**Background**

A car body shop moves large panels between stations over the heads of its floor staff. An integrator needs an electrified overhead monorail carrier with a built-in lift. It runs along the track, lowers to a panel stand, takes the panel and brings it up again. The integrator fits each carrier to one customer's panel and site, so the panel interface must be adjustable and replaceable.

**Goals**

- Carry 150 kg and lift it through 5,000 mm at 30 m/min.
- Travel at 60 m/min, round curves down to 1,500 mm radius.
- Handle one panel every two minutes, over two shifts.
- Take or release a panel within 2.5 s, and keep hold of it without power.
- Travel only when raised and held against swinging, and re-enter the raised position from 35 mm of sway.
- Refuse to raise more than 125% of the payload.
- Survive running into the end of the track, loaded, at full speed.

**Constraints**

- The track hangs from existing IPE 160 beams. Track and raised, empty carrier must fit within 2,200 mm below the beam.
- The carrier may be 1,700 mm wide and 2,400 mm long, and weigh 1,000 kg loaded.
- Panels have four holes for 16 mm pins, 1,212 mm apart across the track and 557 mm along it. They are up to 1,260 mm wide, rise 150 mm above the holes, and stand with 50 mm free below them.
- Supply is 400 V three-phase, 4 kW per carrier. Several carriers share a track and must not touch.
- Indoors, dry, with grinding dust and weld spatter.
- Proof test at 125% of payload before handover.
- About 20 carriers a year. This is a mid-priced product: cost counts, but a stopped line costs more.
- The maker is a special-machine builder with cutting, forming, welding, machining, painting and assembly, and suppliers for castings, mouldings, extrusions, drives and electronics.

# The design

**Five metres of lift in two metres of height**

The lift settles the layout. A rigid telescopic mast would keep the panel from swaying, but even if it took the whole 2,200 mm it would need three moving stages before I count any overlap, and the track and frame need much of that height. So the load hangs on something that winds up. Wire rope is the usual choice. On a drum of about 180 mm, 5 m is nearly 9 turns, and a 6 mm rope laid at 7 mm pitch would wander about 60 mm along the drum. Flat belts wind on themselves and stay in one plane. I take 50 × 2 mm polyurethane belts with steel cords, in four pairs, one pair per corner.

I could put a drum shaft on each side, but then two shafts must be kept in step. I use one 45 mm shaft at x = -320 with two drums. The left belts hang straight from them. The right belts leave underneath, cross the frame and turn down over 100 mm pulleys. One shaft turns everything, so the corners stay in step but for small differences between belts.

The lifted frame is about 208 kg, so with the panel 358 kg hangs on the belts, or 3.5 kN. That is 440 N per belt, against a breaking load of 30 kN. With full coils the belt pulls at 110 mm, so the drums need 3.51 kN × 0.110 m = 386 N·m. A 3 kW motor gives 20 N·m × 27 × 0.94 = 508 N·m. Near the floor the coils have shrunk and the belt pulls at 94 mm; at 1,430/27 = 53 rpm that is still 0.52 m/s. The 40 N·m spring brake holds 40 × 27 = 1,080 N·m. The keyways leave 39.5 mm of the shaft's 45 mm; taken as a round bar of that size, it sees 16 × 508,000/(π × 39.5³) = 42 MPa of shear at full motor torque. Bending and fatigue at the keyways are still to be worked out.

Four corners on belts never share a load by themselves. Each belt clamp therefore carries a 20 mm shoulder screw that slides through a lug on the frame, and the frame rests there on a die spring of 73 N/mm. It shortens 7 mm with the empty frame and 12 mm with the panel, so a few millimetres of belt error change a corner's load by only a few hundred newtons. The same movement gives slack detection: an unloaded clamp drops onto two switches, either of which stops lowering.

For overload I measure the push of the gearmotor's torque arm with a load pin, 234 mm from the shaft. Full motor torque is 508/0.234 = 2.2 kN on a 5 kN pin. The coil radius changes by 14% over the stroke, more than the overload margin on the total weight, so the inverter's limit, 110% of payload, has to follow the measured height.

**Running on a curved rail**

The rail is an aluminium I-section, 180 × 60 mm. Its height comes from the eight conductor bars on its web: at 16 mm pitch they take 124 of the 140 mm between the flanges. In bending, a 4.2 kN wheel midway between hangers 900 mm apart gives only 5 MPa. The hangers come in from the opposite side, so the trolleys' C-frames pass them.

A rigid carriage cannot take the curve: with wheels 1,050 mm apart on a 1,500 mm radius, the rail stands at 20.5° to the carrier at each end. So two short trolleys each turn ±25° on a 45 mm pin, with a thrust bearing on the pin's head. Their stops meet at 525/sin 25° = 1,240 mm radius. The guide rollers have 1 mm of play, of which the 1,500 mm curve uses 0.2 mm. A third, towed trolley reads position codes; its pin runs in a cross slot because the rail moves sideways above the load bar.

I size with 860 kg loaded, so each load wheel carries about 4.2 kN. The idler's stub axle is loaded 40 mm from its block: 169 N·m on 25 mm is 110 MPa, against a yield of 750 MPa for 42CrMo4 if quenched and tempered. The drive wheel sits on the gearbox's own shaft, which turns under the same load; the gearbox's maker must confirm that it may. The 0.75 kW travel drive gives 5.1 N·m × 12 × 0.9 = 55 N·m, or 690 N at an 80 mm wheel radius. That accelerates 860 kg at up to 0.8 m/s², less rolling resistance. At the 1,000 kg that a loaded carrier may weigh, running into the track's end means 500 J of motion plus 1,100 N of motor push over 200 mm, together 720 J. A plain rubber block would return much of that, so each end has a hydraulic buffer of 1,000 J, rated for 1,000 kg. One for 850 kg would fall about 10 kg short of this carrier.

**Docking and gripping**

Two 48 mm posts on a diagonal enter acetal-lined sockets. The funnels are 100 mm wide and the post noses 16 mm, so they catch 42 mm of sway. The rear liner is slotted along the rail, since two welded frames never match in length. The posts have no shoulder: the lift can overrun by 60 mm without jamming, and the cones trip two limit switches about 13 mm above the docked height.

Four feet swing 90° under the panel, and a 16 mm pin on each enters a hole, so the weight itself stops the feet from opening. One 24 V actuator per side moves two cranks of 60 mm through a tie rod. It travels 85 mm at 45 mm/s, 1.9 s. At the ends of the swing 500 N acts on 42 mm, 21 N·m, while the unloaded feet need only friction and inertia. Its screw locks itself. If only two feet carry, each has 750 N at 61 mm: 46 N·m, or 58 MPa where the shaft is 20 mm thick. The weld there is loaded with every panel, so it needs a fatigue check before release. The brackets are screwed on over 5 mm shims, so the integrator can adjust them across the track, and dowels locate the brackets that replace them for another panel.

**What twenty a year allows**

For the carrier's own pieces no mould or die pays at this number. Frames are sawn, welded S235 hollow section, with sleeves wherever a bolt goes through. Brackets and trolleys are cut plate, welded and painted. Pins, hubs and liners are turned. The drum discs are aluminium to keep the hoist light. The rail is extruded because every site needs many metres of it. Gearmotors, bearings, actuators, collectors and switchgear are bought.

The lift frame's cable is a spiral that settles into a spun steel pot: 15 turns of 156 mm hold 7.4 m. Power, sensors and the stop circuit share it. The cabinet hangs at the far end on rubber mounts, and its filter fan keeps dust out by slight overpressure. Lowering a panel and then an empty frame every two minutes releases about 28 kJ, 230 W on average, into an 800 W resistor.

I stack drums and bearings on the shaft and lower it into the upper frame, then add pulleys, cabinet and running gear. The carrier goes onto the open rail end before the end stops. The belts are clamped last, with the lift frame level. For service the skirt's end unscrews and the hoist gearmotor slides off its shaft.

**Against the brief**

- Payload and lift: 150 kg and 5,000 mm, met by calculation, with 2.6 turns left on the drums. Both speeds are met, travel with the inverter at 51 Hz.
- Curves: met at 1,240 mm; to be run on a real curve.
- Cycle rate: four lift strokes take at least 40 s, so the rest depends on the route. The resistor's average load is within its rating; its peaks while lowering and wear over two shifts are to be tested.
- Grip: the swing takes 1.9 s, which leaves 0.6 s to seat or free the 22 mm high pins with the lift: to be tested. Held without power: met.
- Sway: 42 mm, met. Travel only when docked: to be tested with the controls.
- Panel: at rest it fits, with about 190 mm free above the pads and 42 of the 50 mm needed below. The lift thus has 8 mm to stop in while the feet swing: to be tested. Only 16 mm is left on each side of the widest panel, so lowering the frame over it without touching is to be tested. With 35 mm of sway it would touch, so the panel stand needs guides, or the lift a pause above the panel; neither is worked out yet.
- Panel interface: replaceable, and adjustable across the track by shims. Along the track and in height only other brackets change it; the integrator has yet to say whether that will do.
- Height 1,942 of 2,200 mm, width 1,500 of 1,700 mm, length 2,131 of 2,400 mm: met.
- Mass: my sum of pieces is about 860 kg loaded, within 1,000, for which the end buffers are rated too. My 900 kg budget for empty carrier and track length is missed; the sum is nearer 1,030 kg, and the beams must be checked with that plus the panel.
- Power: about 2.2 kW while lifting plus at most 0.5 kW for 24 V, met; starting peaks to be measured.
- Overload and proof load: to be tested; for the 125% proof test both overload limits go up to 140%, and back to 110% before handover. The load pin's hard-wired contact is set for full coils, so at the floor it would pass about 227 kg; there only the inverter's corrected limit protects. So the inverter must also refuse to raise when its height signal fails, which isn't shown yet.
- Track end: to be tested. The energy is within the buffer's 1,000 J, and the carrier within its rated mass. The blow also bends the swivel pin: 4.3 kN × 378 mm = 1.63 kN·m, or 355 MPa in its 36 mm neck, so its 42CrMo4 must be ordered quenched and tempered, with a yield of 650 MPa; the model names only the grade. The skirt reaches well beyond the buffers and can go about 300 mm past the rail's end, so the site keeps 500 mm free there, and more for a panel that sticks out further.
- Carriers not touching: to be tested. For the same reason two skirts would meet before the buffers do, and the distance sensor alone would have to prevent it. So a track for several carriers is split into blocks: each 4.2 m length of the command bars has its own feed, and the track's controller lets a carrier move only while the block ahead is empty, whatever that sensor reports, which may cost some throughput. A carrier that follows another is thus stopped as it enters a block. Its brake's 5 N·m × 12 / 0.08 m = 750 N stops 1,000 kg in 0.67 m, and 4.2 m less the carrier's own 2.13 m leaves 2.07 m.
- Dust and spatter: to be tested, above all on the belts, which hang open below the skirt.
- Beams: the hangers clamp onto IPE 160; the beams' strength is to be checked at each site.
- Cost: not costed.

One weakness I can't accept: the only hoist brake sits ahead of the gears, so a gear failure would drop the load. Since people work under the route, I count this as missed: no carrier may be released until a second, spring-applied brake on the drum shaft itself stops the drums when they overspeed. The shaft is free between its inner bearings, and 140 kg are left for the brake. Still to be worked out are its torque, which must be well above the load's 386 N·m, how far the load falls before it bites, the jolt in belts and shaft, its seat on the frame, and a speed signal taken behind the gears. The model doesn't have this brake.

design.py (build123d, millimetres) builds the pieces and their assembly, and ends with product, the parts list, where each made piece names the folder of its shop programs. Its other words: bodies: what moves as one, the first standing still; joins: how the copies of a body hold; joints: a tree, each at 0 in the pose drawn; stops: copies that meet at the end of a range; loops: pins that close a linkage; couples: gears, screws, belts and cables; springs: their two ends; cables: drawn only; order: each copy with the way it comes from, and how far; show: about six seconds of the product at work; stands: false if it is held, hung or bolted down; mounted: what a wall, door or bench holds; along: threaded on before the wire is fixed; carries: the load of its use; yearly: how many are made in a year; spec: the ratings, loads, sizes and flows of such a product; drives: what moves each axis; tools: tool points with their payload; unit: two parts of one bought reducer or screw. Part 1 of 5:

FILE: design.py
"""Electrified monorail carrier with a belt lift, on a straight length of its track.

x runs across the rail and y along it. Heights are counted from the rail's underside.
"""
import math
from collections import defaultdict
from contextlib import contextmanager
from itertools import pairwise

from build123d import *


X, Y, Z = Vector(1, 0, 0), Vector(0, 1, 0), Vector(0, 0, 1)
SIDES = (-1, 1)
PITCH = {3: 0.5, 4: 0.7, 5: 0.8, 6: 1, 8: 1.25, 10: 1.5, 12: 1.75, 14: 2, 16: 2, 18: 1, 20: 2.5}
CLEAR = {3: 3.4, 4: 4.5, 5: 5.5, 6: 6.6, 8: 9, 10: 11, 12: 13.5, 14: 15.5, 16: 17.5}
FLATS = {5: 8, 6: 10, 8: 13, 10: 16, 12: 18, 14: 21, 16: 24, 20: 30}
WASHERS = {6: (6.4, 12, 1.6), 8: (8.4, 16, 1.6), 12: (13, 24, 2.5), 14: (15, 28, 2.5), 16: (17, 30, 3), 20: (21, 37, 3)}  # ISO 7089: bore, outside, thickness
TUBE_WALL, TUBE_R = 2.5, 6
RIVET_NUTS = {5: (7, 12, 7), 6: (9, 14, 8)}  # by thread: hole, length, and thread at its far end
SLEEVES = {10: (17.2, 2.9), 12: (21.3, 3.6)}  # by bolt: EN 10220 tube, diameter and wall, welded through hollow sections
PRESS, RUN, SLIP = 0.06, 0.06, 0.02  # on the diameter: bushes in their seats, journals, located shafts
BUSH_BORE = RUN - SLIP + PRESS  # over its journal's nominal size: a bush closes by what it is pressed
SENSOR_D, SENSOR_NOSE, SENSOR_TAIL = 18, 10, 36  # M18 x 1 barrel, IEC 60947-5-2
SWITCH_TAIL, SWITCH_ROLLER = 45, 10  # position switches with the same thread
SHOULDER_SCREWS = {10: (8, 13, 16, 7, 5), 20: (16, 22, 30, 14, 10)}  # ISO 7379, by shoulder: thread and its length, head and its height, key
GLAND_D, GLAND_PITCH = 20, 1.5  # IEC 60423

# Track
RAIL_H, RAIL_W, RAIL_FLANGE, RAIL_WEB = 180, 60, 20, 10
RAIL_ENDS, BAR_ENDS, BEAM_ENDS = (-2260, 2260), (-2100, 2100), (-2000, 2000)  # one straight length of a track that also has curves
BAR_LEVELS = [34 + 16 * k for k in range(8)]
BAR_H, BAR_BACK, BAR_FACE, BAR_FRONT, EARTH_BAR = 12, -15, -22, -29, 4
SHOE_T, EARTH_SHOE_T, SHOE_PLAY = 4, 5.5, 1  # an earth shoe is too thick to enter a live bar
BOND_AT = (-2190, 98)  # y and z of the rail's earth bolt
CLIP_YS, CLIP_SCREWS = [-1940 + 600 * k for k in range(7)], (42, 138)
HANGER_YS, HANGER_T, HANGER_SCREWS = (-1885, -985, -485, 265, 1015, 1765), 25, (65, 115)
HANGER_LEG, HANGER_ARM, HANGER_FOOT = (195, 320), (425, 555), (40, 140)
LEDGE_XS, HANGER_HOLES = (13, 27), [(90, 90), (250, 90)]  # the rail's top flange lies on the ledge; the holes hold the bracket while its toe is milled
HEAD_XS, HEAD_LOW, HEAD_FLANGE, HEAD_T, HEAD_BOLT_Z, HEAD_BOLTS = (-90, 585), 475, 95, 8, 505, (45, 145)
BRACE_X, BRACE_W, BRACE_T, BRACE_ANGLE = 500, 45, 12, 58
BEAM_Z, BEAM_H, BEAM_W, BEAM_FLANGE, BEAM_WEB = 575, 160, 82, 7.4, 5  # IPE 160
GIRDER_CLAMP_X, GIRDER_CLAMP_YS = 56, (-42, -76)
HANGER_LIFT, HANGER_SHIFT = 7, 10  # each way, in slots, to level and line the rail under a rolled beam
# 1000 kg at 1 m/s and the drive's push are 720 J: 4.3 kN over the stroke of a hydraulic buffer
STOP_Y, STOP_STROKE, STOP_REACH, STOP_D, STOP_FLANGE_T = 2135, 200, 225, 45, 10
STOP_HALF, STOP_L, STOP_H, STOP_T, STOP_RIB_X, STOP_RIB_T = 48, 120, 90, 10, 34, 6
STOP_SCREWS, STOP_FLANGE_SCREWS = [(i * 18, back) for i in SIDES for back in (35, 100)], [(i * 24, j * 24) for i in SIDES for j in SIDES]

# Trolleys
TROLLEY_Y, READER_Y, SWIVEL = 525, 140, 25
COLUMN_XS, COLUMN_HALF, SIDE_T, WEB_T, SIDE_SLOT_AT = (-170, -105), 40, 12, 10, (-142, -85)
ARM_ZS, ARM_END, PIN_BLOCK = (-150, -95), 50, 70
TOP_ZS, TOP_XS, TOP_HALF, WHEEL_NOTCH = (186, 211), (-195, 90), 110, (-26, 66)
ROLLER_PLATE_ZS = (-18, -6)
ROLLER_D, ROLLER_W, ROLLER_GAP, ROLLER_PLAY = 60, 20, 6, 1
ROLLERS = [(i * (RAIL_W + ROLLER_D + ROLLER_PLAY) / 2, j * 85) for i in SIDES for j in SIDES]
STEADY_X, STEADY_Y, STEADY_PLAY = -ROLLER_GAP - ROLLER_W / 2, 145, 1  # two rollers under the rail keep the reader trolley upright
STEADY_Z = -ROLLER_D / 2 - STEADY_PLAY
WHEEL_D, WHEEL_W, HUB_D, AXLE_D = 160, 45, 130, 25
AXLE_Z = RAIL_H + WHEEL_D / 2
WHEEL_KEY = (8, 7, 32, 4)  # DIN 6885: wide, high, long, deep in the shaft
WHEEL_BEARING, PULLEY_BEARING = (25, 52, 15), (20, 42, 12)  # 6205 and 6004
FLANGE_XS, FLANGE_TOP, SPIGOT_D, RIB_T = (-52, -32), 335, 60, 12
FLANGE_SCREWS = [(i * 40, AXLE_Z + j * 30) for i in SIDES for j in SIDES]
AXLE_BLOCK_XS, AXLE_BLOCK_TOP, READER_SCREWS = (-140, -40), 290, [(-80, -28), (-80, 28)]
READER_TOP = 345
BUFFER_D, BUFFER_L, BUFFER_Z = 60, 55, 228
CLEAT_Z, CLEAT_WAY, CLEAT_H = -12, 12, 28
SHOE_Y, COLLECTOR_SCREWS, EYE_SCREWS = 80, (55, 125), [(-125, 60), (-125, 90)]
TRAVEL_MOTOR = dict(d=134, length=190, cowl=150, shaft=20)
TRAVEL_AXIS, TRAVEL_FACE, TRAVEL_RATIO = (-140, 280), 45, 12

# Swivels and load bar
PIN_D, PIN_NECK, PIN_THREAD, PIN_HEAD_T, PIN_WASHER_T, PIN_ROOT, BUSH_D = 45, 36, (20, 34), 14, 6, 0.6, 52
THRUST, THRUST_BALL = (45, 65, 14), 6  # 51109
TOMMY_D = 6  # a bar through it holds a pin or axle while its nut is tightened
BOSS_ZS, BOSS_W, BOSS_L, NIPPLE_Z = (-240, -155), 70, 130, -175
SWIVEL_STOP_Y = (COLUMN_HALF + 5) / math.cos(math.radians(SWIVEL))
LOAD_BAR_TOP, LOAD_BAR_T, FOOT_T, FOOT_BOLT_X = -190, 10, 12, 68
TOW_D, TOW_T, TOW_DIP, TOW_SLOT = 25, 10, 15, 255  # at full swivel the reader trolley stands 108 off the load bar
WIRE_BOX, WIRE_SCREWS = 120, [(0, -25), (0, 25)]

# Upper frame
SKIRT_HALF, SKIRT_YS, SKIRT_ZS, SKIRT_CORNER = 620, (-1110, 990), (-410, -160), 170
SKIRT_T, SKIRT_RIM, SKIRT_RETURN = 3, 25, 30
SKIRT_MID = sum(SKIRT_YS) / 2
SKIRT_SIDE_L = SKIRT_YS[1] - SKIRT_YS[0] - 2 * (SKIRT_CORNER + SKIRT_RETURN)
FRAME_TOP, FRAME_H, FRAME_SIDE_W, CROSS_W = -286, 100, 50, 60
FRAME_LOW, FRAME_MID = FRAME_TOP - FRAME_H, FRAME_TOP - FRAME_H / 2
FRAME_IN = SKIRT_HALF - SKIRT_T - FRAME_SIDE_W
CROSS_IN, CROSS_OUT = 280, 650
CROSS_YS = (-CROSS_OUT, -CROSS_IN, CROSS_IN, CROSS_OUT)
TRAY_X, TRAY_W, TRAY_YS, TRAY_T = 150, 100, (-700, 740), 1.5
TRAY_LANES = {"hoist": 43, "encoder": 34, "load pin": 28, "travel": 20, "collector": 10, "hub": -10, "lift": -20, "reader": -30, "top limit": -40}
HUB_X, HUB_SCREWS, HUB_H = 400, 67, 24
TAB_T, GLAND_TAB_Z, SOCKET_OUT, PLUG_L = 5, -366, 19, 80
RESISTOR_X, RESISTOR_W, RESISTOR_H, RESISTOR_SCREW_X = -520, 80, 100, 25
SKIRT_LUG_T, SKIRT_SCREW_X, SKIRT_SCREWS = 8, 585, (25, 85)  # from the seam

# Hoist
DRUM_X, DRUM_Z, DRUM_Y, SHAFT_D, SHAFT_YS = -320, -214, 465, 45, (-950, 705)
DISC_D, DISC_T, CORE_D, CORE_W = 272, 12, 176, 54
DRUM_PITCH, DRUM_L = DISC_T + CORE_W, 5 * DISC_T + 4 * CORE_W
TIE_RODS = [(58 * math.cos(a), 58 * math.sin(a)) for a in map(math.radians, (60, 180, 300))]
DRUM_KEY, GEAR_KEY, GEAR_KEY_Y = (14, 9, 250, 5.5), (14, 9, 140, 5.5), -855  # DIN 6885
CORE_KEYWAY = (DRUM_KEY[0] + 0.1, *DRUM_KEY[1:])  # D10, so that the cores slide along the key
NOTCH_R, NOTCH_W, ANCHOR_TOP, ANCHOR_SCREWS = 74, 30, 86, (14, 40)
BELT_W, BELT_T, BELT_X, STROKE, BELT_STRANDS = 50, 2, 430, 5000, 10
COIL_R = BELT_X + DRUM_X - BELT_T / 2
UNWOUND_R = math.sqrt(COIL_R**2 - STROKE * BELT_T / math.pi)  # 2.6 turns stay on the core
WINDING_R = (COIL_R + UNWOUND_R) / 2
FALL_YS = {-1: DRUM_Y - DRUM_PITCH, 1: DRUM_Y + DRUM_PITCH}  # middle of the twin belts, left and right
PILLOW_H, PILLOW_BOLTS, PILLOW_FOOT, PILLOW_BOLT = 54, 146, 21, 14  # UCP209
RING_PLAIN, RING_COLLAR, RING_SCREW = 19, 30.2, 22  # UC209, from the balls' plane; the plain side faces the drum
PAD_T, PAD_SHIM_T = 16, 2
PULLEY_D, PULLEY_RIM, PULLEY_Z, CHEEK_T = 100, 112, -354, 10
PULLEY_X, PULLEY_L = BELT_X - BELT_T / 2 - PULLEY_D / 2, 2 * CORE_W + DISC_T + 8
CHEEK_HALF = CROSS_OUT - CROSS_W / 2 - CHEEK_T - FALL_YS[1]
KEEPER_T, KEEPER_SCREWS = 4, [(-22, 19), (22, 19)]
GEAR_XS, GEAR_YS, GEAR_ZS, GEAR_BOSS_Y = (-432, -190), (-945, -785), (-345, -92), -760
HOIST_MOTOR, HOIST_RATIO = dict(d=196, length=315, cowl=160, shaft=30), 27
HOLLOW_D, HOLLOW_END = 65, -755
TORQUE_EYE, TORQUE_T, TORQUE_SCREWS = (200, FRAME_MID - DRUM_Z), 12, [(i * 41, j * 41) for i in SIDES for j in SIDES]
TORQUE_BUSH_D, TORQUE_BUSH_L, TORQUE_SPIGOT, LOAD_PIN_D, LOAD_PIN_HEAD = 40, 40, 30, 25, 30
LIMIT_Y, LIMIT_T, LIMIT_SCREWS = 762, 6, [(-30, 0), (30, 0)]
LIMIT_D, LIMIT_SEAT, LIMIT_PIN_D, COUPLING_D, COUPLING_YS = 12, 22, 4, 30, (710, 756)

# Docking frame
DOCK_HALF, LOWER_END, DOCK_TOP, TUBE = 630, 770, -660, 70
DOCK_LOW, END_Y = DOCK_TOP - TUBE, LOWER_END - TUBE / 2
INNER_X, DOCK_CROSS_Y, DECK_T = 370, 245, 1.5
CLAMP_W, CLAMP_ZS, CLAMP_BLOCK_T, CLAMP_PLATE_T, LUG_T = 150, (-686, -596), 20, 10, 10
CLAMP_SCREWS = [(i * DRUM_PITCH, 9 + 24 * j) for i in (-1, 0, 1) for j in range(4)]
# Each corner rests on a die spring in line with its belts: 73 N/mm, squeezed 7 by the empty frame and 12 with the load
SPRING_D, SPRING_BORE, SPRING_FITTED, ANCHOR_BOLT, ANCHOR_BOLT_L = 40, 20, 57, 20, 80
ANCHOR_DROP, ANCHOR_RISE, CLAMP_FOOT_T = 6, 16, 40  # slack, the block stands on its lug; overloaded, the cup does
SLACK_Y, SLACK_GAP = 58, 3  # a switch under each belt
CLAMP_LOW, LUG_LOW = DOCK_LOW + ANCHOR_DROP, DOCK_LOW - LUG_T
POST_X, POST_D, POST_FOOT_T, POST_SCREW_X = 496, 48, 10, 38
POST_TOP, NOSE_L, NOSE_D = -252, 60, 16  # the posts have no shoulder, so the lift can overrun its top by 60
SOCKET_D, LINER_D, SOCKET_L, SOCKET_T, SOCKET_WELD, LINER_LIP, LINER_FLANGE = 101.6, 92, 50, 10, 3, 12, 148
FUNNEL_D, FUNNEL_L, LINER_BORE = 100, 40, POST_D + 2  # the funnels catch 42 of sway
LINER_SLOT, LINER_SLOT_W = 16, LINER_BORE + 0.4  # the rear liner's play along the rail
LINER_SCREWS = [(-44, -44), (44, 44)]
LINER_LOW = FRAME_LOW - SOCKET_T - LINER_LIP
TAB_X, DOCK_SENSOR_Z, TOP_LIMIT_Z, TOP_LIMIT_REACH = POST_X - 39, -268, -220, 21  # the post's cone trips the limit about 13 above the docked height
DOCK_VENTS, DOCK_TOP_VENT = [(-540, 16), (-470, 16)], (505, 20)
FRONT_X, FRONT_T, FRONT_BOLT_XS, FRONT_BOLT_ZS, FRONT_STRAP_T = -58, 5, (-73, 177), (-70, 41), 10
FRONT_SCREWS = [(x, z) for x in FRONT_BOLT_XS for z in FRONT_BOLT_ZS]
TAG_SCREWS, LIGHT_SCREWS = [(-20, -10), (-20, -62)], [(128, 2), (128, -28)]
JUNCTION_Y, JUNCTION_SCREWS = -630, 48
GLANDS = {"feed": (-18, 30, 22, 22), "trunk": (18, 30, 22, 22), "reader": (-18, 54, 12, 14), "level": (18, 54, 12, 14)}  # y, z, diameter, length
REAR_GLANDS = {"driver": (22, 28, 20, 16), "slack": (22, 53, 14, 14), "stop": (-22, 53, 14, 14)}  # x, z, diameter, length
DISTRIBUTOR_Y = 120
LEVEL_SENSOR_AT, LEVEL_SENSOR_SCREWS, HOOP_AT = (-500, 130), 22, (-300, 190)

# Tooling frame and inner frame
TOOL_HALF, TOOL_TOP = 525, -965
TOOL_LOW = TOOL_TOP - TUBE
SPACER_X, SPACER_W, SPACER_CAP_T, SPACER_FOOT_T, SPACER_BOLT_X = 385, 60, 20, 10, 45
INNER_HALF, INNER_END, INNER_TUBE = 395, 470, 60
INNER_TOP, INNER_SIDE_X, POT_Y = TOOL_TOP + INNER_TUBE, INNER_HALF - INNER_TUBE / 2, INNER_TUBE / 2 - INNER_END
STRAP_T, STRAP_BOLT_X = 8, 42
POT_D, POT_H, POT_R, POT_T, POT_PLATE_T = 200, 200, 30, 1.5, 8
POT_FLARE, POT_FLARE_H = 25, 45  # the mouth leads the turns in
SPIRAL_D, SPIRAL_R, SPIRAL_TURNS, SPIRAL_PITCH = 10, 78, 15, 10.2  # 7.4 m of cable for the stroke
POT_BOLTS = [(i * 35, j * 40) for i in SIDES for j in SIDES]
WEIGHT_D, WEIGHT_T, WEIGHT_Y, TOOL_HUB_Y, REST_X = 150, 25, -370, 50, 335
EYE_X, EYE_Y, EYE_TOP, EYE_T, EYE_BOLT_Y = 428, 160, -940, 4, 40
DRIVER_H = 40
STOP_BOX_X, STOP_BOX_Z, STOP_BOX_H, STOP_BOX_SCREWS, STOP_BOX_BUTTON = 402.5, -980, 54, [(-22.5, 0), (22.5, 0)], -34  # on the far end

# Swing supports
SUPPORT_X, SUPPORT_YS, SUPPORT_D, JOURNAL_D, SWING = 667, (-177, 380), 32, 25, 90
TOOL_PAD_T, SHIM_T, BACK_T, GUSSET_T, BRACKET_HALF = 12, 5, 10, 8, 102
BACK_X = SUPPORT_X - TOOL_HALF - TOOL_PAD_T - SHIM_T - BACK_T
BRACKET_TOP, FLOOR_ZS, PAD_Z, PAD_SCREWS, PAD_DOWELS = -980, (-1055, -1045), -1001, (-80, -28, 28, 80), (-54, 54)
SLEEVE_D, SLEEVE_TOP, BUSH_LIP, THRUST_T = 45, -1010, 4, 5
CRANK_R, CRANK_T, CRANK_HALF, CRANK_LOW, TIE_T, LINK_PIN_L = 60, 12, 13, -1068, 8, 10
SUPPORT_FOOT_Z, SUPPORT_FOOT_T, FOOT_PAD_T, FOOT_PAD_SCREWS = -1355, 12, 8, (39, 83)
FOOT_PIN_X, FOOT_PIN_D, FOOT_PIN_H = 61, 16, 22  # in the load's holes, the pins keep it from sliding and the feet from swinging out
ACTUATOR_X, ACTUATOR_YS, ACTUATOR_Z, ACTUATOR_EYE = 612, (130, 475), -1110, 20
CRANK_PIN_X = SUPPORT_X - CRANK_R * math.cos(math.radians(SWING / 2))
CRANK_THROW = CRANK_R * math.sin(math.radians(SWING / 2))
CRANK_STOPS = [(Rot(0, 0, s * SWING / 2) * Pos(42, s * (CRANK_HALF + 4))).position for s in SIDES]
CRANK_SENSORS = [(Rot(0, 0, s * SWING / 2) * Pos(CRANK_R + 2, 0)).position for s in SIDES]
LOCATOR_D, LOCATOR_L = 28, 170
RAIL_Z = SUPPORT_FOOT_T - SUPPORT_FOOT_Z  # the docked carrier's feet are at z = 0; the shop floor lies a stroke lower

# Control cabinet
CABINET_W, CABINET_H, CABINET_D, CABINET_T, CABINET_LIP, CABINET_Z = 720, 270, 180, 1.5, 20, -555
LEG_X, LEG_W, LEG_Y, BACKING_T = 395, 50, 790, 3
MOUNT_D, MOUNT_L, MOUNT_NECK, REBOUND_T = 32, 15, 16, 5
MOUNTS = [(i * 326, j * 98) for i in SIDES for j in SIDES]
LID_T, LID_GAP, SEAL_T, LID_EDGE = 2, 2, 3, 12  # the lid bears on its screws' washers, and squeezes the foam by a third
LID_SCREWS = [(160 * i, CABINET_H / 2 - LID_EDGE) for i in range(-2, 3)] + [(0, LID_EDGE - CABINET_H / 2)] + [(s * (CABINET_W / 2 - LID_EDGE), 0) for s in SIDES]
HINGE_XS, HINGE_W, HINGE_T, HINGE_SCREW_X, HINGE_LID_SCREW, HINGE_BOX_SCREW = (-240, 240), 50, 3, 15, 30, 18  # the screws stand so far from the lid's lower edge
LID_Z = CABINET_D + LID_GAP
PANEL_Z, PANEL_T = CABINET_T + 5.2, 4
PANEL_TOP = PANEL_Z + PANEL_T
INVERTERS = {"Hoist inverter": (-258, 108, 150), "Travel inverter": (-162, 72, 130)}  # place, width, depth
HAT_X, HAT_L, HAT_SCREW_X = 50, 344, 166  # top-hat rail 35 x 7.5, IEC 60715
BOARD_X, BOARD_SIZE, BOARD_T, STANDOFF_L = 280, (100, 150), 1.6, 12
BOARD_HOLES = [(i * 44, j * 69) for i in SIDES for j in SIDES] + [(44, 0)]
SOCKETS = {"hub": (-26, 55), "reader": (0, 55), "limit": (26, 55), "supply": (-26, -55), "rail": (0, -55), "signals": (26, -55), "bus": (28, 16)}
ENTRY_X, ENTRY_W, ENTRY_SCREW_X, ENTRY_PITCH = -160, 110, 120, 20
ENTRY_CABLES = {"resistor": 8, "hoist": 10, "encoder": 6, "load pin": 5, "travel": 10, "collector": 10, "hub": 8, "lift": 10, "reader": 8, "safety": 6, "limit": 6}
ENTRY_HOLES = {name: ENTRY_PITCH * (k - len(ENTRY_CABLES) // 2) for k, name in enumerate(ENTRY_CABLES)}
ISOLATOR_AT, STOP_BUTTON_AT = (-20, -80), (100, -80)
FAN_Z, FAN_W, FAN_T, FAN_SCREWS, VENT_W, VENT_PITCH = 95, 92, 25, [(i * 41.25, j * 41.25) for i in SIDES for j in SIDES], 7, 11
LID_STUD, WALL_STUD, STUD_L = (-65, -106), (-98, 70), 16


# ---- Places and features


def at(x=0, y=0, z=0, up=Z, right=None):
    """A place whose own z points along up. On an upright face its own y points upward."""
    return Location(Plane((x, y, z), x_dir=right or (X if abs(up.Z) > 0.5 else Z.cross(up)), z_dir=up))


def outline(*corners):
    """A sketch through corners (x, y) or (x, y, radius)."""
    with BuildSketch() as sketch:
        Polygon(*(c[:2] for c in corners), align=None)
        for x, y, radius in (c for c in corners if len(c) == 3 and c[2]):
            fillet(sketch.vertices().sort_by_distance((x, y, 0))[0], radius)
    return sketch.sketch


def panel(xs, ys, radius=0):
    return outline((xs[0], ys[0], radius), (xs[1], ys[0], radius), (xs[1], ys[1], radius), (xs[0], ys[1], radius))


def folded(path, thickness, radius):
    """The section of a sheet that lies to the left of the path, with bends of that inside radius."""
    points = [Vector(p) for p in path]
    normals = [Z.cross((b - a).normalized()) for a, b in pairwise(points)]
    near, far = [path[0]], [tuple(points[0] + normals[0] * thickness)[:2]]
    for point, (before, after) in zip(points[1:], pairwise(normals)):
        other = point + (before + after) * (thickness / (1 + before.dot(after)))
        left = before.cross(after).Z > 0
        near.append((point.X, point.Y, radius + thickness * left))
        far.append((other.X, other.Y, radius + thickness * (not left)))
    return outline(*near, path[-1], tuple(points[-1] + normals[-1] * thickness)[:2], *far[::-1])


def both(half):
    return (-half, half)


def prism(sketch, length, place=Location(), mode=Mode.ADD):
    extrude(place * sketch, length, dir=Plane(place).z_dir, mode=mode)


def block(xs, ys, zs, radius=0, along=None, mode=Mode.ADD):
    """A box between those limits; the edges along one axis, or all, are rounded."""
    box = Solid.make_box(xs[1] - xs[0], ys[1] - ys[0], zs[1] - zs[0], Plane((xs[0], ys[0], zs[0])))
    if radius:
        box = box.fillet(radius, box.edges().filter_by(along) if along else box.edges())
    add(box, mode=mode)


def round_bar(d, points, length, along=Z, mode=Mode.ADD):
    with Locations(*(at(*p, up=along) for p in points)):
        Cylinder(d / 2, length, align=(Align.CENTER, Align.CENTER, Align.MIN), mode=mode)


def drill(d, points, depth, along=Z):
    round_bar(d, points, depth, along, Mode.SUBTRACT)


def tap(d, points, depth, along=Z, run_out=3):
    """Blind threads, with the core hole so many pitches deeper."""
    drill(d, points, depth, along)
    drill(round(d - PITCH[d] + 0.01, 1), points, depth + run_out * PITCH[d], along)


def blind(d, points, depth, along=Z):
    """Holes that end in the drill's point."""
    for p in points:
        turned([(d, depth, d), (d, 0.3 * d, 0.01)], place=at(*p, up=along), mode=Mode.SUBTRACT)


def countersink(d, points, depth, along=-Z):
    """Holes for ISO 10642 screws of that size."""
    drill(CLEAR[d], points, depth, along)
    with Locations(*(at(*p, up=along) for p in points)):
        Cone(1.12 * d, d / 2, 0.62 * d, align=(Align.CENTER, Align.CENTER, Align.MIN), mode=Mode.SUBTRACT)


def hexagon(flats, z, height, mode=Mode.ADD):
    with BuildSketch() as sketch:
        RegularPolygon(flats / 2, 6, major_radius=False)
    prism(sketch.sketch, height, Pos(0, 0, z), mode)


def slot(length, width, place, depth, mode=Mode.SUBTRACT):
    with BuildSketch() as sketch:
        SlotOverall(length, width)
    prism(sketch.sketch, depth, place, mode)


def keyway(shaft, key, length):
    """A hub's keyway toward +x, 0.3 deeper than the key stands."""
    block((0, hub_depth(shaft, key)), both(key[0] / 2), (0, length), mode=Mode.SUBTRACT)


def hub_depth(shaft, key):
    return shaft / 2 + key[1] - key[3] + 0.3


def contour(steps, edge=0.5, hollow=False):
    """(radius, z) along steps (diameter, length) or (diameter, length, last diameter), with the free edges chamfered."""
    sign, z, points = (-1 if hollow else 1), 0, []
    for k, (d, length, *last) in enumerate(steps):
        end = last[0] if last else d
        before = k == 0 or sign * (d - (steps[k - 1][2:] or steps[k - 1])[0]) > 2 * edge
        after = k == len(steps) - 1 or sign * (end - steps[k + 1][0]) > 2 * edge
        points += [(d / 2 - sign * edge, z), (d / 2, z + edge)] if before and not last else [(d / 2, z)]
        z += length
        points += [(end / 2, z - edge), (end / 2 - sign * edge, z)] if after and not last else [(end / 2, z)]
    return list(dict.fromkeys(points))


def turned(outside, inside=(), edge=0.5, root=0, place=Location(), mode=Mode.ADD):
    """Revolves a stepped outside and bore about z, from z = 0 upward. root is the radius in the corners of its shoulders."""
    skin = contour(outside, edge)
    skin[1:-1] = [(*b, root if (Vector(b) - a).cross(Vector(c) - b).Z < 0 else 0) for a, b, c in zip(skin, skin[1:], skin[2:])]
    bore = contour(inside, min(edge, 0.5), hollow=True) if inside else [(0, 0), (0, skin[-1][1])]
    revolve(place * Plane.XZ.location * outline(*skin, *bore[::-1]), Axis.Z.located(place), mode=mode)


def tube(width, height, length, mitred=False):
    """Hollow section along x, about the origin. Mitred, its long side is at -y."""
    with BuildSketch() as section:
        RectangleRounded(width, height, TUBE_R)
        RectangleRounded(width - 2 * TUBE_WALL, height - 2 * TUBE_WALL, TUBE_R - TUBE_WALL, mode=Mode.SUBTRACT)
    prism(section.sketch, length, at(-length / 2, up=X))
    for s in SIDES if mitred else ():
        corner = s * length / 2
        prism(outline((corner + s, -width / 2 - 1), (corner + s, width), (corner - s * 1.5 * width, width)), 2 * height, Pos(0, 0, -height), Mode.SUBTRACT)


def sleeve_holes(bolt, xs, height):
    drill(math.ceil(2 * SLEEVES[bolt][0]) / 2, [(x, 0, -height / 2) for x in xs], height)


def rivet_holes(size, points, along=-Z):
    drill(RIVET_NUTS[size][0], points, TUBE_WALL, along)


def sleeve(bolt, length):
    """It keeps a through bolt from crushing the hollow section."""
    d, wall = SLEEVES[bolt]
    return make_ring(d - 2 * wall, d, length)


# ---- Standard parts


def shank(d, length):
    turned([(d, length + 0.5)], edge=min(0.6, 0.12 * d), place=Pos(0, 0, -length))


def hex_head(d, height):
    hexagon(FLATS[d], 0, height)
    turned([(FLATS[d] * 1.16, height)], edge=FLATS[d] * 0.07, mode=Mode.INTERSECT)


def make_cap_screw(d, length):
    head, key = {4: (7, 3), 5: (8.5, 4), 6: (10, 5), 8: (13, 6), 10: (16, 8), 12: (18, 10)}[d]
    with BuildPart() as part:
        turned([(head, 0.9 * d, head), (head, 0.1 * d, head - 0.2 * d)])
        shank(d, length)
        hexagon(key, 0.45 * d, d, Mode.SUBTRACT)
    return part.part


def make_hex_bolt(d, length):
    with BuildPart() as part:
        hex_head(d, {6: 4, 8: 5.3, 10: 6.4, 12: 7.5, 14: 8.8, 16: 10}[d])
        shank(d, length)
    return part.part


def make_button_screw(d, length):
    head = {5: 9.5, 6: 10.5, 10: 17.5}[d]
    with BuildPart() as part:
        turned([(head, 0.08 * d, head), (head, 0.14 * d, 0.91 * head), (0.91 * head, 0.33 * d, 0.4 * head)])
        shank(d, length)
        hexagon(0.6 * d, 0.2 * d, d, Mode.SUBTRACT)
    return part.part


def make_countersunk_screw(d, length):
    with BuildPart() as part:
        turned([(0.8 * d, 0.1 * d, d), (d, length - 0.72 * d, d), (d, 0.62 * d, 2.24 * d)], place=Pos(0, 0, -length))
        hexagon(d - 2, -0.44 * d, d, Mode.SUBTRACT)
    return part.part


def make_pan_screw(d, length):
    head = {3: 5.6, 4: 8}[d]
    with BuildPart() as part:
        turned([(head, 0.35 * d, head), (head, 0.43 * d, 0.6 * head)])
        shank(d, length)
        for turn in (0, 90):
            slot(d, 0.2 * d, Pos(0, 0, 0.35 * d) * Rot(0, 0, turn), d)
    return part.part


def make_set_screw(d, length):
    with BuildPart() as part:
        turned([(d, length)], edge=0.6, place=Pos(0, 0, -length))
        hexagon(d / 2, -0.39 * length, length, Mode.SUBTRACT)
    return part.part


def make_shoulder_screw(d, shoulder):
    """ISO 7379; its origin is the face that seats."""
    thread, length, head, height, key = SHOULDER_SCREWS[d]
    with BuildPart() as part:
        turned([(thread, length), (d - 0.03, shoulder + 0.25), (head, height)], place=Pos(0, 0, -length))
        hexagon(key, shoulder + 0.45 * height, height, Mode.SUBTRACT)
    return part.part


def make_nut(d, locking=False):
    height = {5: 4.7, 6: 5.2, 8: 6.8, 10: 8.4, 12: 10.8, 16: 14.8, 20: 18}[d]
    with BuildPart() as part:
        hex_head(d, height)
        if locking:
            turned([(0.94 * FLATS[d], 0.3 * d, 0.8 * FLATS[d])], place=Pos(0, 0, height))
        drill(d, [(0, 0)], 2 * d)
    return part.part


def make_ring(bore, outside, width):
    with BuildPart() as part:
        round_bar(outside, [(0, 0)], width)
        drill(bore, [(0, 0)], width)
    return part.part


def make_pin(d, length):
    with BuildPart() as part:
        turned([(d, length)], edge=0.1 * d)
    return part.part


def make_threaded_rod(d, length):
    with BuildPart() as part:
        turned([(d, length)], edge=0.6, place=Pos(0, 0, -length))
    return part.part


def make_bearing_ring(size, outer):
    bore, outside, width = size
    split = bore + 0.32 * (outside - bore)
    return make_ring(split + 0.6, outside, width) if outer else make_ring(bore, split, width)


def make_thrust_ring(bore, with_balls):
    """The row of balls lies on the shaft washer, as one ring, and centres the housing washer by its raceway"""
    with BuildPart() as part:
        turned([(THRUST[1], THRUST[2] / 2)], [(bore, THRUST[2] / 2)])
        with Locations((0, 0, THRUST[2] / 2 if with_balls else 0)):
            Torus((THRUST[0] + THRUST[1]) / 4, THRUST_BALL / 2, mode=Mode.ADD if with_balls else Mode.SUBTRACT)
    return part.part


def make_key(key):
    with BuildPart() as part:
        slot(key[2], key[0], Location(), key[1], Mode.ADD)
    return part.part


def make_spring_pin(d, length):
    with BuildPart() as part:
        turned([(d, length)], [(0.6 * d, length)], edge=0.05 * d)
    return part.part


def make_rivet_nut(size):
    """Flush in a hollow section's wall; the bulge behind the wall is left out."""
    d, length, thread = RIVET_NUTS[size]
    with BuildPart() as part:
        round_bar(d, [(0, 0)], length, -Z)
        drill(size, [(0, 0)], length, -Z)
        drill(size + 0.4, [(0, 0)], length - thread, -Z)
    return part.part


def make_clinch_nut():
    with BuildPart() as part:
        round_bar(6.4, [(0, 0, -0.9)], 0.9)
        round_bar(8.7, [(0, 0)], 2)
        drill(5, [(0, 0, -1)], 3)
    return part.part


# ---- Track


def i_section(height, width, flange, web, edge, root):
    side = [(width / 2, 0, edge), (width / 2, flange, edge), (web / 2, flange, root), (web / 2, height - flange, root), (width / 2, height - flange, edge), (width / 2, height, edge)]
    return side + [(-x, z, r) for x, z, r in side[::-1]]


RAIL_SECTION = i_section(RAIL_H, RAIL_W, RAIL_FLANGE, RAIL_WEB, 2, 6)


def make_rail():
    with BuildPart() as part:
        prism(outline(*RAIL_SECTION), RAIL_ENDS[1] - RAIL_ENDS[0], at(0, RAIL_ENDS[1], 0, -Y))
        drill(CLEAR[10], [(-RAIL_WEB, y + HANGER_T / 2, z) for y in HANGER_YS for z in HANGER_SCREWS], 2 * RAIL_WEB, X)
        drill(CLEAR[5], [(-RAIL_WEB, y, z) for y in (*CLIP_YS, *BAR_ENDS) for z in CLIP_SCREWS], 2 * RAIL_WEB, X)
        drill(CLEAR[6], [(-RAIL_WEB, *BOND_AT)], 2 * RAIL_WEB, X)
        drill(10, [(x, s * (STOP_Y + back), RAIL_H) for s in SIDES for x, back in STOP_SCREWS], RAIL_FLANGE, -Z)
    return part.part


def make_conductor_bar(shoe):
    """A copper strip at the bottom of an insulating sheath."""
    with BuildPart() as part:
        block((BAR_FRONT, BAR_BACK), BAR_ENDS, both(BAR_H / 2), 1.5, Axis.Y)
        block((BAR_FRONT, BAR_FACE), BAR_ENDS, both((shoe + SHOE_PLAY) / 2), mode=Mode.SUBTRACT)
    return part.part


def bar_holder(ys):
    """The bars lie in it between those limits."""
    block((BAR_FRONT + 1, -RAIL_WEB / 2), both(20), (26, RAIL_H - 26))
    for z in BAR_LEVELS:
        block((BAR_FRONT, BAR_BACK), ys, (z - BAR_H / 2, z + BAR_H / 2), mode=Mode.SUBTRACT)
    drill(5, [(-RAIL_WEB / 2, 0, z) for z in CLIP_SCREWS], 8, -X)


def make_bar_clip():
    with BuildPart() as part:
        bar_holder(both(20))
    return part.part


def make_bar_cap():
    with BuildPart() as part:
        bar_holder((-20, 0))
    return part.part


def make_bar_feed():
    """The track's supply and command lines end on its terminals."""
    with BuildPart() as part:
        bar_holder((0, 20))
        block((BAR_FRONT + 1, -RAIL_WEB / 2), (-50, -20), (26, RAIL_H - 26))
    return part.part


def make_beam():
    with BuildPart() as part:
        prism(outline(*i_section(BEAM_H, BEAM_W, BEAM_FLANGE, BEAM_WEB, 0, 9)), BEAM_ENDS[1] - BEAM_ENDS[0], at(0, BEAM_ENDS[1], 0, -Y))
    return part.part


def hanger_toe():
    """The faces that the rail's web and top flange bear on, from the sole upward."""
    toe, ledge = RAIL_WEB / 2, RAIL_H - RAIL_FLANGE
    return [(toe, HANGER_FOOT[0]), (toe, ledge + toe - LEDGE_XS[0]), (LEDGE_XS[0], ledge), (LEDGE_XS[1], ledge)]


def make_hanger_bracket():
    (inner, outer), (low, top), (sole, instep) = HANGER_LEG, HANGER_ARM, HANGER_FOOT
    with BuildPart() as part:
        prism(outline((-40, low, 5), (inner, low, 15), (inner, instep, 15), (LEDGE_XS[1] + 10, instep, 8), *hanger_toe()[::-1], (outer, sole, 40), (outer, top, 25), (-40, top, 5)), HANGER_T)
        drill(16, [(x, HEAD_BOLT_Z) for x in HEAD_BOLTS], HANGER_T)
        drill(CLEAR[10], HANGER_HOLES, HANGER_T)
        tap(10, [(RAIL_WEB / 2, z, HANGER_T / 2) for z in HANGER_SCREWS], 20, X)
    return part.part


def make_hanger_brace():
    slope, half = math.radians(BRACE_ANGLE), BRACE_W / 2
    reach = BRACE_X - HANGER_LEG[1]
    drop, spread = reach * math.tan(slope), half / math.cos(slope)
    head = [(Rot(0, 0, BRACE_ANGLE) * Pos(25, s * half)).position for s in SIDES]
    with BuildPart() as part:
        prism(outline((-reach, -drop + spread), (-reach, -drop - spread), *((p.X, p.Y, 8) for p in head)), BRACE_T)
        drill(12, [(0, 0)], BRACE_T)
    return part.part


def make_hanger_head():
    (left, right), under = HEAD_XS, BEAM_Z - HEAD_T
    with BuildPart() as part:
        prism(folded([(-HEAD_T, HEAD_LOW), (-HEAD_T, under), (-HEAD_FLANGE, under)][::-1], HEAD_T, 10), right - left, Pos(0, 0, left))
        for end, s in zip(HEAD_XS, SIDES):
            prism(outline((-end, HEAD_LOW), (-end, HEAD_LOW + 30), (-end + s * 30, HEAD_LOW)), HEAD_T, at(-HEAD_T, up=X, right=-Z), Mode.SUBTRACT)
        for bolt, x in (*((16, x) for x in HEAD_BOLTS), (12, BRACE_X)):
            slot(CLEAR[bolt] + 2 * HANGER_LIFT, CLEAR[bolt], at(0, HEAD_BOLT_Z, x, -X, Y), HEAD_T)
        for y in GIRDER_CLAMP_YS:
            for s in SIDES:
                slot(CLEAR[12] + 2 * HANGER_SHIFT, CLEAR[12], at(y, under, s * GIRDER_CLAMP_X, Y, Z), HEAD_T)
    return part.part


def make_girder_clamp():
    """It stands on its heel, so that the bolt draws its nose down on the beam's flange."""
    with BuildPart() as part:
        prism(outline((-14.9, 2), (11, 2), (11, 0), (17, 0), (17, 22, 4), (-14, 22), (-32, 14), (-32, BEAM_FLANGE), (-14.9, BEAM_FLANGE)), 32, at(0, 16, 0, -Y))
        drill(12, [(0, 0)], 22)
    return part.part


def make_end_stop():
    """The upright that the hydraulic buffer bears on; its origin is on the buffer's axis."""
    low = RAIL_H - BUFFER_Z
    with BuildPart() as part:
        prism(outline((-STOP_HALF, low), (STOP_HALF, low), (STOP_HALF, low + STOP_H, 8), (-STOP_HALF, low + STOP_H, 8)), STOP_T)
        drill(STOP_D + 1, [(0, 0)], STOP_T)
        drill(8, STOP_FLANGE_SCREWS, STOP_T)
    return part.part


def make_stop_base():
    with BuildPart() as part:
        prism(panel(both(STOP_HALF), (STOP_T, STOP_L)), STOP_T)
        drill(CLEAR[10], STOP_SCREWS, STOP_T)
    return part.part


def make_stop_gusset():
    with BuildPart() as part:
        prism(outline((STOP_T, STOP_T), (STOP_L - 6, STOP_T), (STOP_L - 6, STOP_T + 10), (STOP_T + 10, STOP_H - 10), (STOP_T, STOP_H - 10)), STOP_RIB_T)
    return part.part


def make_buffer_cylinder():
    """Along z from the face of its flange that bears on the stop."""
    length = STOP_STROKE + 50
    with BuildPart() as part:
        turned([(STOP_D, length)], edge=2, place=Pos(0, 0, -length))
        block(both(33), both(33), (0, STOP_FLANGE_T), 6, Axis.Z)
        drill(20 + RUN, [(0, 0, STOP_FLANGE_T)], length - 10, -Z)
        drill(CLEAR[8], STOP_FLANGE_SCREWS, STOP_FLANGE_T)
    return part.part


def make_buffer_plunger():
    with BuildPart() as part:
        turned([(20, STOP_REACH + 15), (STOP_D, 10)], edge=1, place=Pos(0, 0, -25))
    return part.part


# ---- Trolleys


def make_trolley_side():
    (outer, inner), (low, high), shelf = COLUMN_XS, ARM_ZS, ROLLER_PLATE_ZS[0]
    with BuildPart() as part:
        prism(outline((outer, TOP_ZS[0]), (outer, low, 20), (ARM_END, low, 8), (ARM_END, high, 8), (inner, high, 15), (inner, shelf - 45, 15),
                      (inner + 60, shelf - 12), (inner + 60, shelf), (inner, shelf), (inner, TOP_ZS[0])), SIDE_T)
        slot(60, 16, Pos(*SIDE_SLOT_AT) * Rot(0, 0, 90), SIDE_T)
        drill(6, EYE_SCREWS, SIDE_T)
    return part.part


def make_trolley_back():
    with BuildPart() as part:
        prism(panel(both(COLUMN_HALF - SIDE_T), (ARM_ZS[0] + 25, TOP_ZS[0])), WEB_T)
        for z in (-70, 45):
            slot(75, 22, Pos(0, z) * Rot(0, 0, 90), WEB_T)
        drill(6, [(0, CLEAT_Z)], WEB_T)
    return part.part


def make_cable_cleat():
    with BuildPart() as part:
        block(both(22), both(13), (0, CLEAT_H), 3, Axis.Z)
        drill(10.2, [(x, -13, CLEAT_H / 2) for x in both(CLEAT_WAY)], 26, Y)
        drill(CLEAR[6], [(0, 0)], CLEAT_H)
    return part.part


def make_trolley_web():
    with BuildPart() as part:
        prism(panel(both(COLUMN_HALF - SIDE_T), (ROLLER_PLATE_ZS[0], TOP_ZS[0])), WEB_T)
        drill(6, [(0, z) for z in COLLECTOR_SCREWS], WEB_T)
    return part.part


def make_trolley_top():
    (left, right), (notch, gap), thickness = TOP_XS, WHEEL_NOTCH, TOP_ZS[1] - TOP_ZS[0]
    side = [(left, TOP_HALF - 30, 0), (left + 30, TOP_HALF, 0), (right, TOP_HALF, 15), (right, gap, 5), (notch, gap, 5)]
    with BuildPart() as part:
        prism(outline(*side, *((x, -y, r) for x, y, r in side[::-1])), thickness)
        drill(12, ROLLERS, thickness)
    return part.part


def make_roller_plate():
    thickness = ROLLER_PLATE_ZS[1] - ROLLER_PLATE_ZS[0]
    with BuildPart() as part:
        prism(panel((COLUMN_XS[1], TOP_XS[1]), both(TOP_HALF), 20), thickness)
        drill(12, ROLLERS, thickness)
    return part.part


def make_roller_lug():
    under, end = ROLLER_PLATE_ZS[0], STEADY_Y + 20
    with BuildPart() as part:
        prism(outline((60, under), (60, under - 12), (TOP_HALF, STEADY_Z - 20), (end, STEADY_Z - 20, 10), (end, STEADY_Z + 20, 10), (TOP_HALF, STEADY_Z + 20), (TOP_HALF, under)), SIDE_T)
        drill(12, [(STEADY_Y, STEADY_Z)], SIDE_T)
    return part.part


def make_pin_block():
    with BuildPart() as part:
        block(both(PIN_BLOCK / 2), both(COLUMN_HALF - SIDE_T), ARM_ZS)
        drill(PIN_NECK, [(0, 0, ARM_ZS[0])], ARM_ZS[1] - ARM_ZS[0])
        chamfer(part.edges().filter_by(GeomType.CIRCLE).sort_by(Axis.Z)[0], 1)
    return part.part


def make_gear_flange():
    thickness = FLANGE_XS[1] - FLANGE_XS[0]
    with BuildPart() as part:
        prism(panel(both(TOP_HALF - RIB_T), (TOP_ZS[1], FLANGE_TOP)), thickness)
        drill(SPIGOT_D, [(0, AXLE_Z)], thickness)
        drill(CLEAR[8], FLANGE_SCREWS, thickness)
    return part.part


def make_wheel_guard():
    with BuildPart() as part:
        prism(outline((FLANGE_XS[0], TOP_ZS[1]), (20, TOP_ZS[1]), (20, FLANGE_TOP, 15), (FLANGE_XS[0], FLANGE_TOP)), RIB_T)
        drill(10, [(0, BUFFER_Z)], RIB_T)
    return part.part


def make_buffer_plate():
    with BuildPart() as part:
        prism(outline((-30, TOP_ZS[1]), (30, TOP_ZS[1]), (30, BUFFER_Z + 32, 15), (-30, BUFFER_Z + 32, 15)), RIB_T)
        drill(10, [(0, BUFFER_Z)], RIB_T)
    return part.part


def make_cable_guard():
    with BuildPart() as part:
        prism(outline((-150, -80), (-150, -20), (-182, -20, 6), (-192, 112, 5), (-250, 108, 5), (-232, -80, 5)), 5)
    return part.part


def make_axle_block():
    with BuildPart() as part:
        block(AXLE_BLOCK_XS, both(COLUMN_HALF), (TOP_ZS[1], AXLE_BLOCK_TOP))
        drill(AXLE_D, [(AXLE_BLOCK_XS[0], 0, AXLE_Z)], AXLE_BLOCK_XS[1] - AXLE_BLOCK_XS[0], X)
        tap(5, [(x, y, AXLE_BLOCK_TOP) for x, y in READER_SCREWS], 12, -Z)
    return part.part


STUB_THREAD = 32
STUB_AXLE = [(20, STUB_THREAD), (AXLE_D - SLIP, AXLE_BLOCK_XS[1] - AXLE_BLOCK_XS[0] - 3), (33, -WHEEL_W / 2 - AXLE_BLOCK_XS[1]), (AXLE_D, WHEEL_W - 0.5)]
PIN_END = [(PIN_NECK - SLIP, ARM_ZS[1] - ARM_ZS[0] - 2), PIN_THREAD]
SWIVEL_PIN = [(THRUST[1], PIN_HEAD_T), (PIN_D - SLIP, THRUST[2] + ARM_ZS[0] - BOSS_ZS[0]), *PIN_END]
TOW_PIN = [(TOW_D, ARM_ZS[0] - LOAD_BAR_TOP + TOW_DIP - PIN_HEAD_T), (PIN_D, PIN_HEAD_T), *PIN_END]


def length_of(steps):
    return sum(step[1] for step in steps)


def tommy_hole(steps, k):
    d, length = steps[k]
    drill(TOMMY_D, [(0, -d, length_of(steps[:k]) + length / 2)], 2 * d, Y)


def make_stub_axle():
    with BuildPart() as part:
        turned(STUB_AXLE, edge=1)
        tommy_hole(STUB_AXLE, 2)
        tap(10, [(0, 0, length_of(STUB_AXLE))], 24, -Z)
    return part.part


def make_drive_hub():
    with BuildPart() as part:
        turned([(HUB_D, WHEEL_W)], [(AXLE_D, WHEEL_W)], edge=1)
        keyway(AXLE_D, WHEEL_KEY, WHEEL_W)
    return part.part


def make_idler_hub():
    _, seat, width = WHEEL_BEARING
    with BuildPart() as part:
        turned([(HUB_D, WHEEL_W)], [(seat - SLIP, width), (seat - 7, WHEEL_W - 2 * width), (seat - SLIP, width)], edge=1)
    return part.part


def make_bearing_spacer():
    length = WHEEL_W - 2 * WHEEL_BEARING[2]
    with BuildPart() as part:
        turned([(32, length)], [(AXLE_D + 0.2, length)])
    return part.part


def make_wheel_washer():
    with BuildPart() as part:
        turned([(33, 5)], [(CLEAR[10], 5)])
    return part.part


def make_wheel_tyre():
    with BuildPart() as part:
        turned([(WHEEL_D, WHEEL_W)], [(HUB_D + 0.1, WHEEL_W)], edge=3)
    return part.part


def make_roller_stud():
    """It is screwed down to its shoulder; the holes, drilled after welding, give the rollers their play."""
    with BuildPart() as part:
        turned([(12, 12), (20, ROLLER_GAP - 0.05), (15, ROLLER_W - 2.95), (22, 3)], place=Pos(0, 0, -12))
        hexagon(8, ROLLER_GAP + ROLLER_W - 6, 6, Mode.SUBTRACT)
    return part.part


def make_guide_roller():
    with BuildPart() as part:
        turned([(ROLLER_D, ROLLER_W)], [(15 + RUN, ROLLER_W - 3.05), (23, 3.05)], edge=1.5, place=Pos(0, 0, ROLLER_GAP))
    return part.part


def make_buffer():
    with BuildPart() as part:
        turned([(10, RIB_T), (BUFFER_D, BUFFER_L - 15, BUFFER_D), (BUFFER_D, 15, BUFFER_D - 22)], place=Pos(0, 0, -RIB_T))
    return part.part


def make_collector():
    """Eight sprung arms on one base, and a second one for earth behind them, drawn as blocks."""
    face, earth = COLUMN_XS[1], BAR_LEVELS[EARTH_BAR]
    with BuildPart() as part:
        block((face, face + 8), (-TOP_HALF, 20), (26, RAIL_H - 26))
        block((face + 8, face + 36), (-TOP_HALF, -50), (26, RAIL_H - 26), 3, Axis.Y)
        block((face, face + 36), (20, TOP_HALF), (earth - 8, earth + 8), 3, Axis.Y)
        for y, z in [*((-SHOE_Y, z) for z in BAR_LEVELS), (SHOE_Y, earth)]:
            block((face + 36, BAR_FRONT - 8), (y - 20, y + 20), (z - 5.5, z + 5.5), 2, Axis.X)
        drill(CLEAR[6], [(face, 0, z) for z in COLLECTOR_SCREWS], 8, X)
    return part.part


def make_collector_terminal():
    with BuildPart() as part:
        turned([(8, 3)], edge=1)
    return part.part


def make_collector_shoe(thickness):
    side = [(BAR_FRONT - 8, 28), (BAR_FACE - 4, 28), (BAR_FACE, 20)]
    with BuildPart() as part:
        prism(outline(*side, *((x, -y) for x, y in side[::-1])), thickness, Pos(0, 0, -thickness / 2))
    return part.part


def make_distance_sensor():
    x = EYE_SCREWS[0][0]
    with BuildPart() as part:
        block((x - 10, x + 18), (50, 100), (0, 24), 3, Axis.Z)
        round_bar(14, [(x + 8, 75, 24)], 3)
        drill(CLEAR[6], EYE_SCREWS, 24)
    return part.part


def make_reader_box():
    with BuildPart() as part:
        block((-200, -45), both(45), (AXLE_BLOCK_TOP, READER_TOP), 6, Axis.Z)
        drill(CLEAR[5], [(x, y, READER_TOP) for x, y in READER_SCREWS], READER_TOP - AXLE_BLOCK_TOP, -Z)
    return part.part


def make_reader_head():
    """It looks over the wheel at the codes on the hangers' legs."""
    with BuildPart() as part:
        block((-180, -120), both(35), (READER_TOP, READER_TOP + 58), 8, Axis.Y)
        block((-122, -120), both(22), (READER_TOP + 14, READER_TOP + 46), mode=Mode.SUBTRACT)
        round_bar(16, [(-150, -35, READER_TOP + 28)], 16, -Y)
    return part.part


# ---- Gearmotors: each motor is drawn along z from the gear case's face


def make_motor_housing(d, length, cowl, shaft):
    with BuildPart() as part:
        turned([(d + 2, 22), (d - 20, length - 40), (d - 4, 18)], edge=2)
        with PolarLocations(d / 2 - 7, 24), Locations((0, 0, length / 2 + 2)):
            Box(11, 3.5, length - 38)
        drill(d - 32, [(0, 0, 14)], length - 28)
        drill(shaft + RUN, [(0, 0)], length)
    return part.part


def make_motor_stator(d, length, cowl, shaft):
    with BuildPart() as part:
        turned([(d - 42, 20), (d - 32, length - 80), (d - 42, 20)], [(0.6 * d, 20), (0.5 * d + 0.8, length - 80), (0.6 * d, 20)], place=Pos(0, 0, 20))
    return part.part

def make_motor_rotor(d, length, cowl, shaft):
    """Pinion, cage rotor, brake disc and fan on one shaft."""
    with BuildPart() as part:
        turned([(1.2 * shaft, 0.7 * shaft), (shaft, 0.5 * shaft + 14.1), (shaft + 8, 25.9), (0.5 * d, length - 80), (shaft + 8, 25.9), (shaft, 14.3), (0.6 * d, 8),
                (shaft, cowl - 45), (0.7 * d, 4)], place=Pos(0, 0, -1.2 * shaft))
        with PolarLocations(0.25 * d, 8), Locations((0, 0, length + cowl - 43)):
            Box(0.2 * d, 2, 14)
    return part.part


def make_motor_brake(d, length, cowl, shaft):
    with BuildPart() as part:
        turned([(0.8 * d, 0.42 * cowl)], [(0.6 * d + 4, 8.4), (shaft + 6, 0.42 * cowl - 8.4)], edge=2, place=Pos(0, 0, length))
    return part.part


def make_fan_cowl(d, length, cowl, shaft):
    with BuildPart() as part:
        turned([(d, cowl - 8, d), (d, 20, d - 26)], place=Pos(0, 0, length - 12))
        turned([(d - 4, cowl - 9, d - 4), (d - 4, 19, d - 29)], place=Pos(0, 0, length - 12), mode=Mode.SUBTRACT)
        with PolarLocations(0.24 * d, 12), Locations((0, 0, length + cowl)):
            Box(0.22 * d, 0.055 * d, 8, mode=Mode.SUBTRACT)
    return part.part


GLAND_L = 16


def terminal_box(d, half, zs, height, glands):
    """On the motor's +y side, with its lid, and glands (y, z, diameter) on its +x face."""
    block(both(half), (d / 2 - 1.5, d / 2 + height - 16), zs, 14, Axis.Y)
    block(both(half + 2), (d / 2 + height - 20, d / 2 + height), (zs[0] - 2, zs[1] + 2), 8)
    for y, z, size in glands:
        round_bar(size, [(half, y, z)], GLAND_L, X)


def make_travel_terminal_box():
    with BuildPart() as part:
        terminal_box(TRAVEL_MOTOR["d"], 60, (50, 172), 54, [(85, 135, 20)])
    return part.part


def make_hoist_terminal_box():
    with BuildPart() as part:
        terminal_box(HOIST_MOTOR["d"], 58, (185, 300), 58, [(116, 275, 20), (116, 250, 14)])
    return part.part


def make_travel_gear_case():
    face, (x, z) = FLANGE_XS[0], TRAVEL_AXIS
    with BuildPart() as part:
        block((-210, face - 10), (-105, TRAVEL_FACE - 6), (TOP_ZS[1] + 2, 346), 30)
        round_bar(128, [(x, TRAVEL_FACE, z)], 44, -Y)
        block((face - 45, face), both(88), (TOP_ZS[1] + 3, FLANGE_TOP - 4), 22, Axis.X)
        block((face - 45, face - 14), (TRAVEL_FACE, 90), (TOP_ZS[1], FLANGE_TOP), mode=Mode.SUBTRACT)
        round_bar(SPIGOT_D - SLIP, [(face, 0, AXLE_Z)], 6, X)
        turned([(92, 26, 92), (92, 8, 70)], place=at(-186, -25, AXLE_Z + 14, -X))
        round_bar(30, [(-165, -100, 312)], 14, -Y)
        slot(125, 14, at(-125, -114, 278, -Y) * Rot(0, 0, -40), 7, Mode.ADD)  # clutch lever
        for rib in (-105, -85):
            block((rib, rib + 6), (-80, 15), (330, 350), 2)
        block((-180, -110), (-60, TRAVEL_FACE - 8), (TOP_ZS[1] + 7, 325), mode=Mode.SUBTRACT)
        drill(32 + RUN, [(-190, 0, AXLE_Z)], 150, X)
        drill(TRAVEL_MOTOR["shaft"] + 1, [(x, TRAVEL_FACE, z)], 10, -Y)
        drill(8, [(face, y, height) for y, height in FLANGE_SCREWS], 13, -X)
    return part.part


def make_travel_gear_shaft():
    """Output shaft and bevel wheel, along z from the middle of the running wheel."""
    with BuildPart() as part:
        turned([(32, 10), (44, 12.9), (72, 14), (44, 42.9), (32, 87.6), (AXLE_D, WHEEL_W - 0.5)], place=Pos(0, 0, -189.9))
        slot(WHEEL_KEY[2], WHEEL_KEY[0], at(AXLE_D / 2 - WHEEL_KEY[3], up=X, right=Z), 10)
        drill(10, [(0, 0, WHEEL_W / 2)], 24, -Z)
    return part.part


def make_hoist_gear_case():
    (left, right), (front, back), (low, top), middle = GEAR_XS, GEAR_YS, GEAR_ZS, sum(GEAR_YS) / 2
    with BuildPart() as part:
        prism(outline((left, low, 8), (right, low, 8), (right, top - 30, 10), (right - 45, top, 20), (left, top, 6)), back - front, at(0, back, 0, -Y))
        for zs in ((top - 44, top - 14), (top - 110, top - 54), (low + 14, top - 120)):
            block((left, left + 8), (front + 24, back - 24), zs, 6, Axis.X, Mode.SUBTRACT)
        turned([(160, 8, 150)], [(120, 8)], place=at(DRUM_X, front, DRUM_Z, -Y))
        round_bar(160, [(DRUM_X, back, DRUM_Z)], GEAR_BOSS_Y - back, Y)
        block((left + 16, right - 12), (front + 20, back - 14), (low + 14, top - 22), 40, Axis.Y, Mode.SUBTRACT)
        drill(HOLLOW_D + RUN, [(DRUM_X, front, DRUM_Z)], GEAR_BOSS_Y - front, Y)
        drill(HOIST_MOTOR["shaft"] + 1, [(right, middle, DRUM_Z)], 14, -X)
        drill(12, [(DRUM_X + x, GEAR_BOSS_Y, DRUM_Z + z) for x, z in TORQUE_SCREWS], 22, -Y)
    return part.part


def make_oil_plug():
    with BuildPart() as part:
        turned([(34, 8), (26, 14)], edge=2)
    return part.part


def make_hoist_gear_shaft():
    """Hollow shaft and bevel wheel."""
    length = HOLLOW_END - SHAFT_YS[0]
    with BuildPart() as part:
        turned([(HOLLOW_D, 25.1), (80, 78.3), (190, 25.6), (80, 21.9), (HOLLOW_D, length - 150.9)], [(SHAFT_D + SLIP, length)])
        keyway(SHAFT_D, GEAR_KEY, length)
    return part.part


# ---- Swivels and load bar


def make_swivel_pin():
    with BuildPart() as part:
        turned(SWIVEL_PIN, edge=1, root=PIN_ROOT)
        tommy_hole(SWIVEL_PIN, 0)
    return part.part


def make_tow_pin():
    with BuildPart() as part:
        turned(TOW_PIN, edge=1, root=PIN_ROOT)
        tommy_hole(TOW_PIN, 1)
    return part.part


def make_pin_washer():
    with BuildPart() as part:
        turned([(52, PIN_WASHER_T)], [(PIN_THREAD[0] + 1, PIN_WASHER_T)])
    return part.part


def make_swivel_bush():
    length = BOSS_ZS[1] - BOSS_ZS[0] - 1
    with BuildPart() as part:
        turned([(BUSH_D + PRESS, length), (BUSH_D + 10, BUSH_LIP)], [(PIN_D + BUSH_BORE, length + BUSH_LIP)])
        drill(5, [(0, 0, NIPPLE_Z - BOSS_ZS[0] - 1)], BUSH_D, -Y)
    return part.part
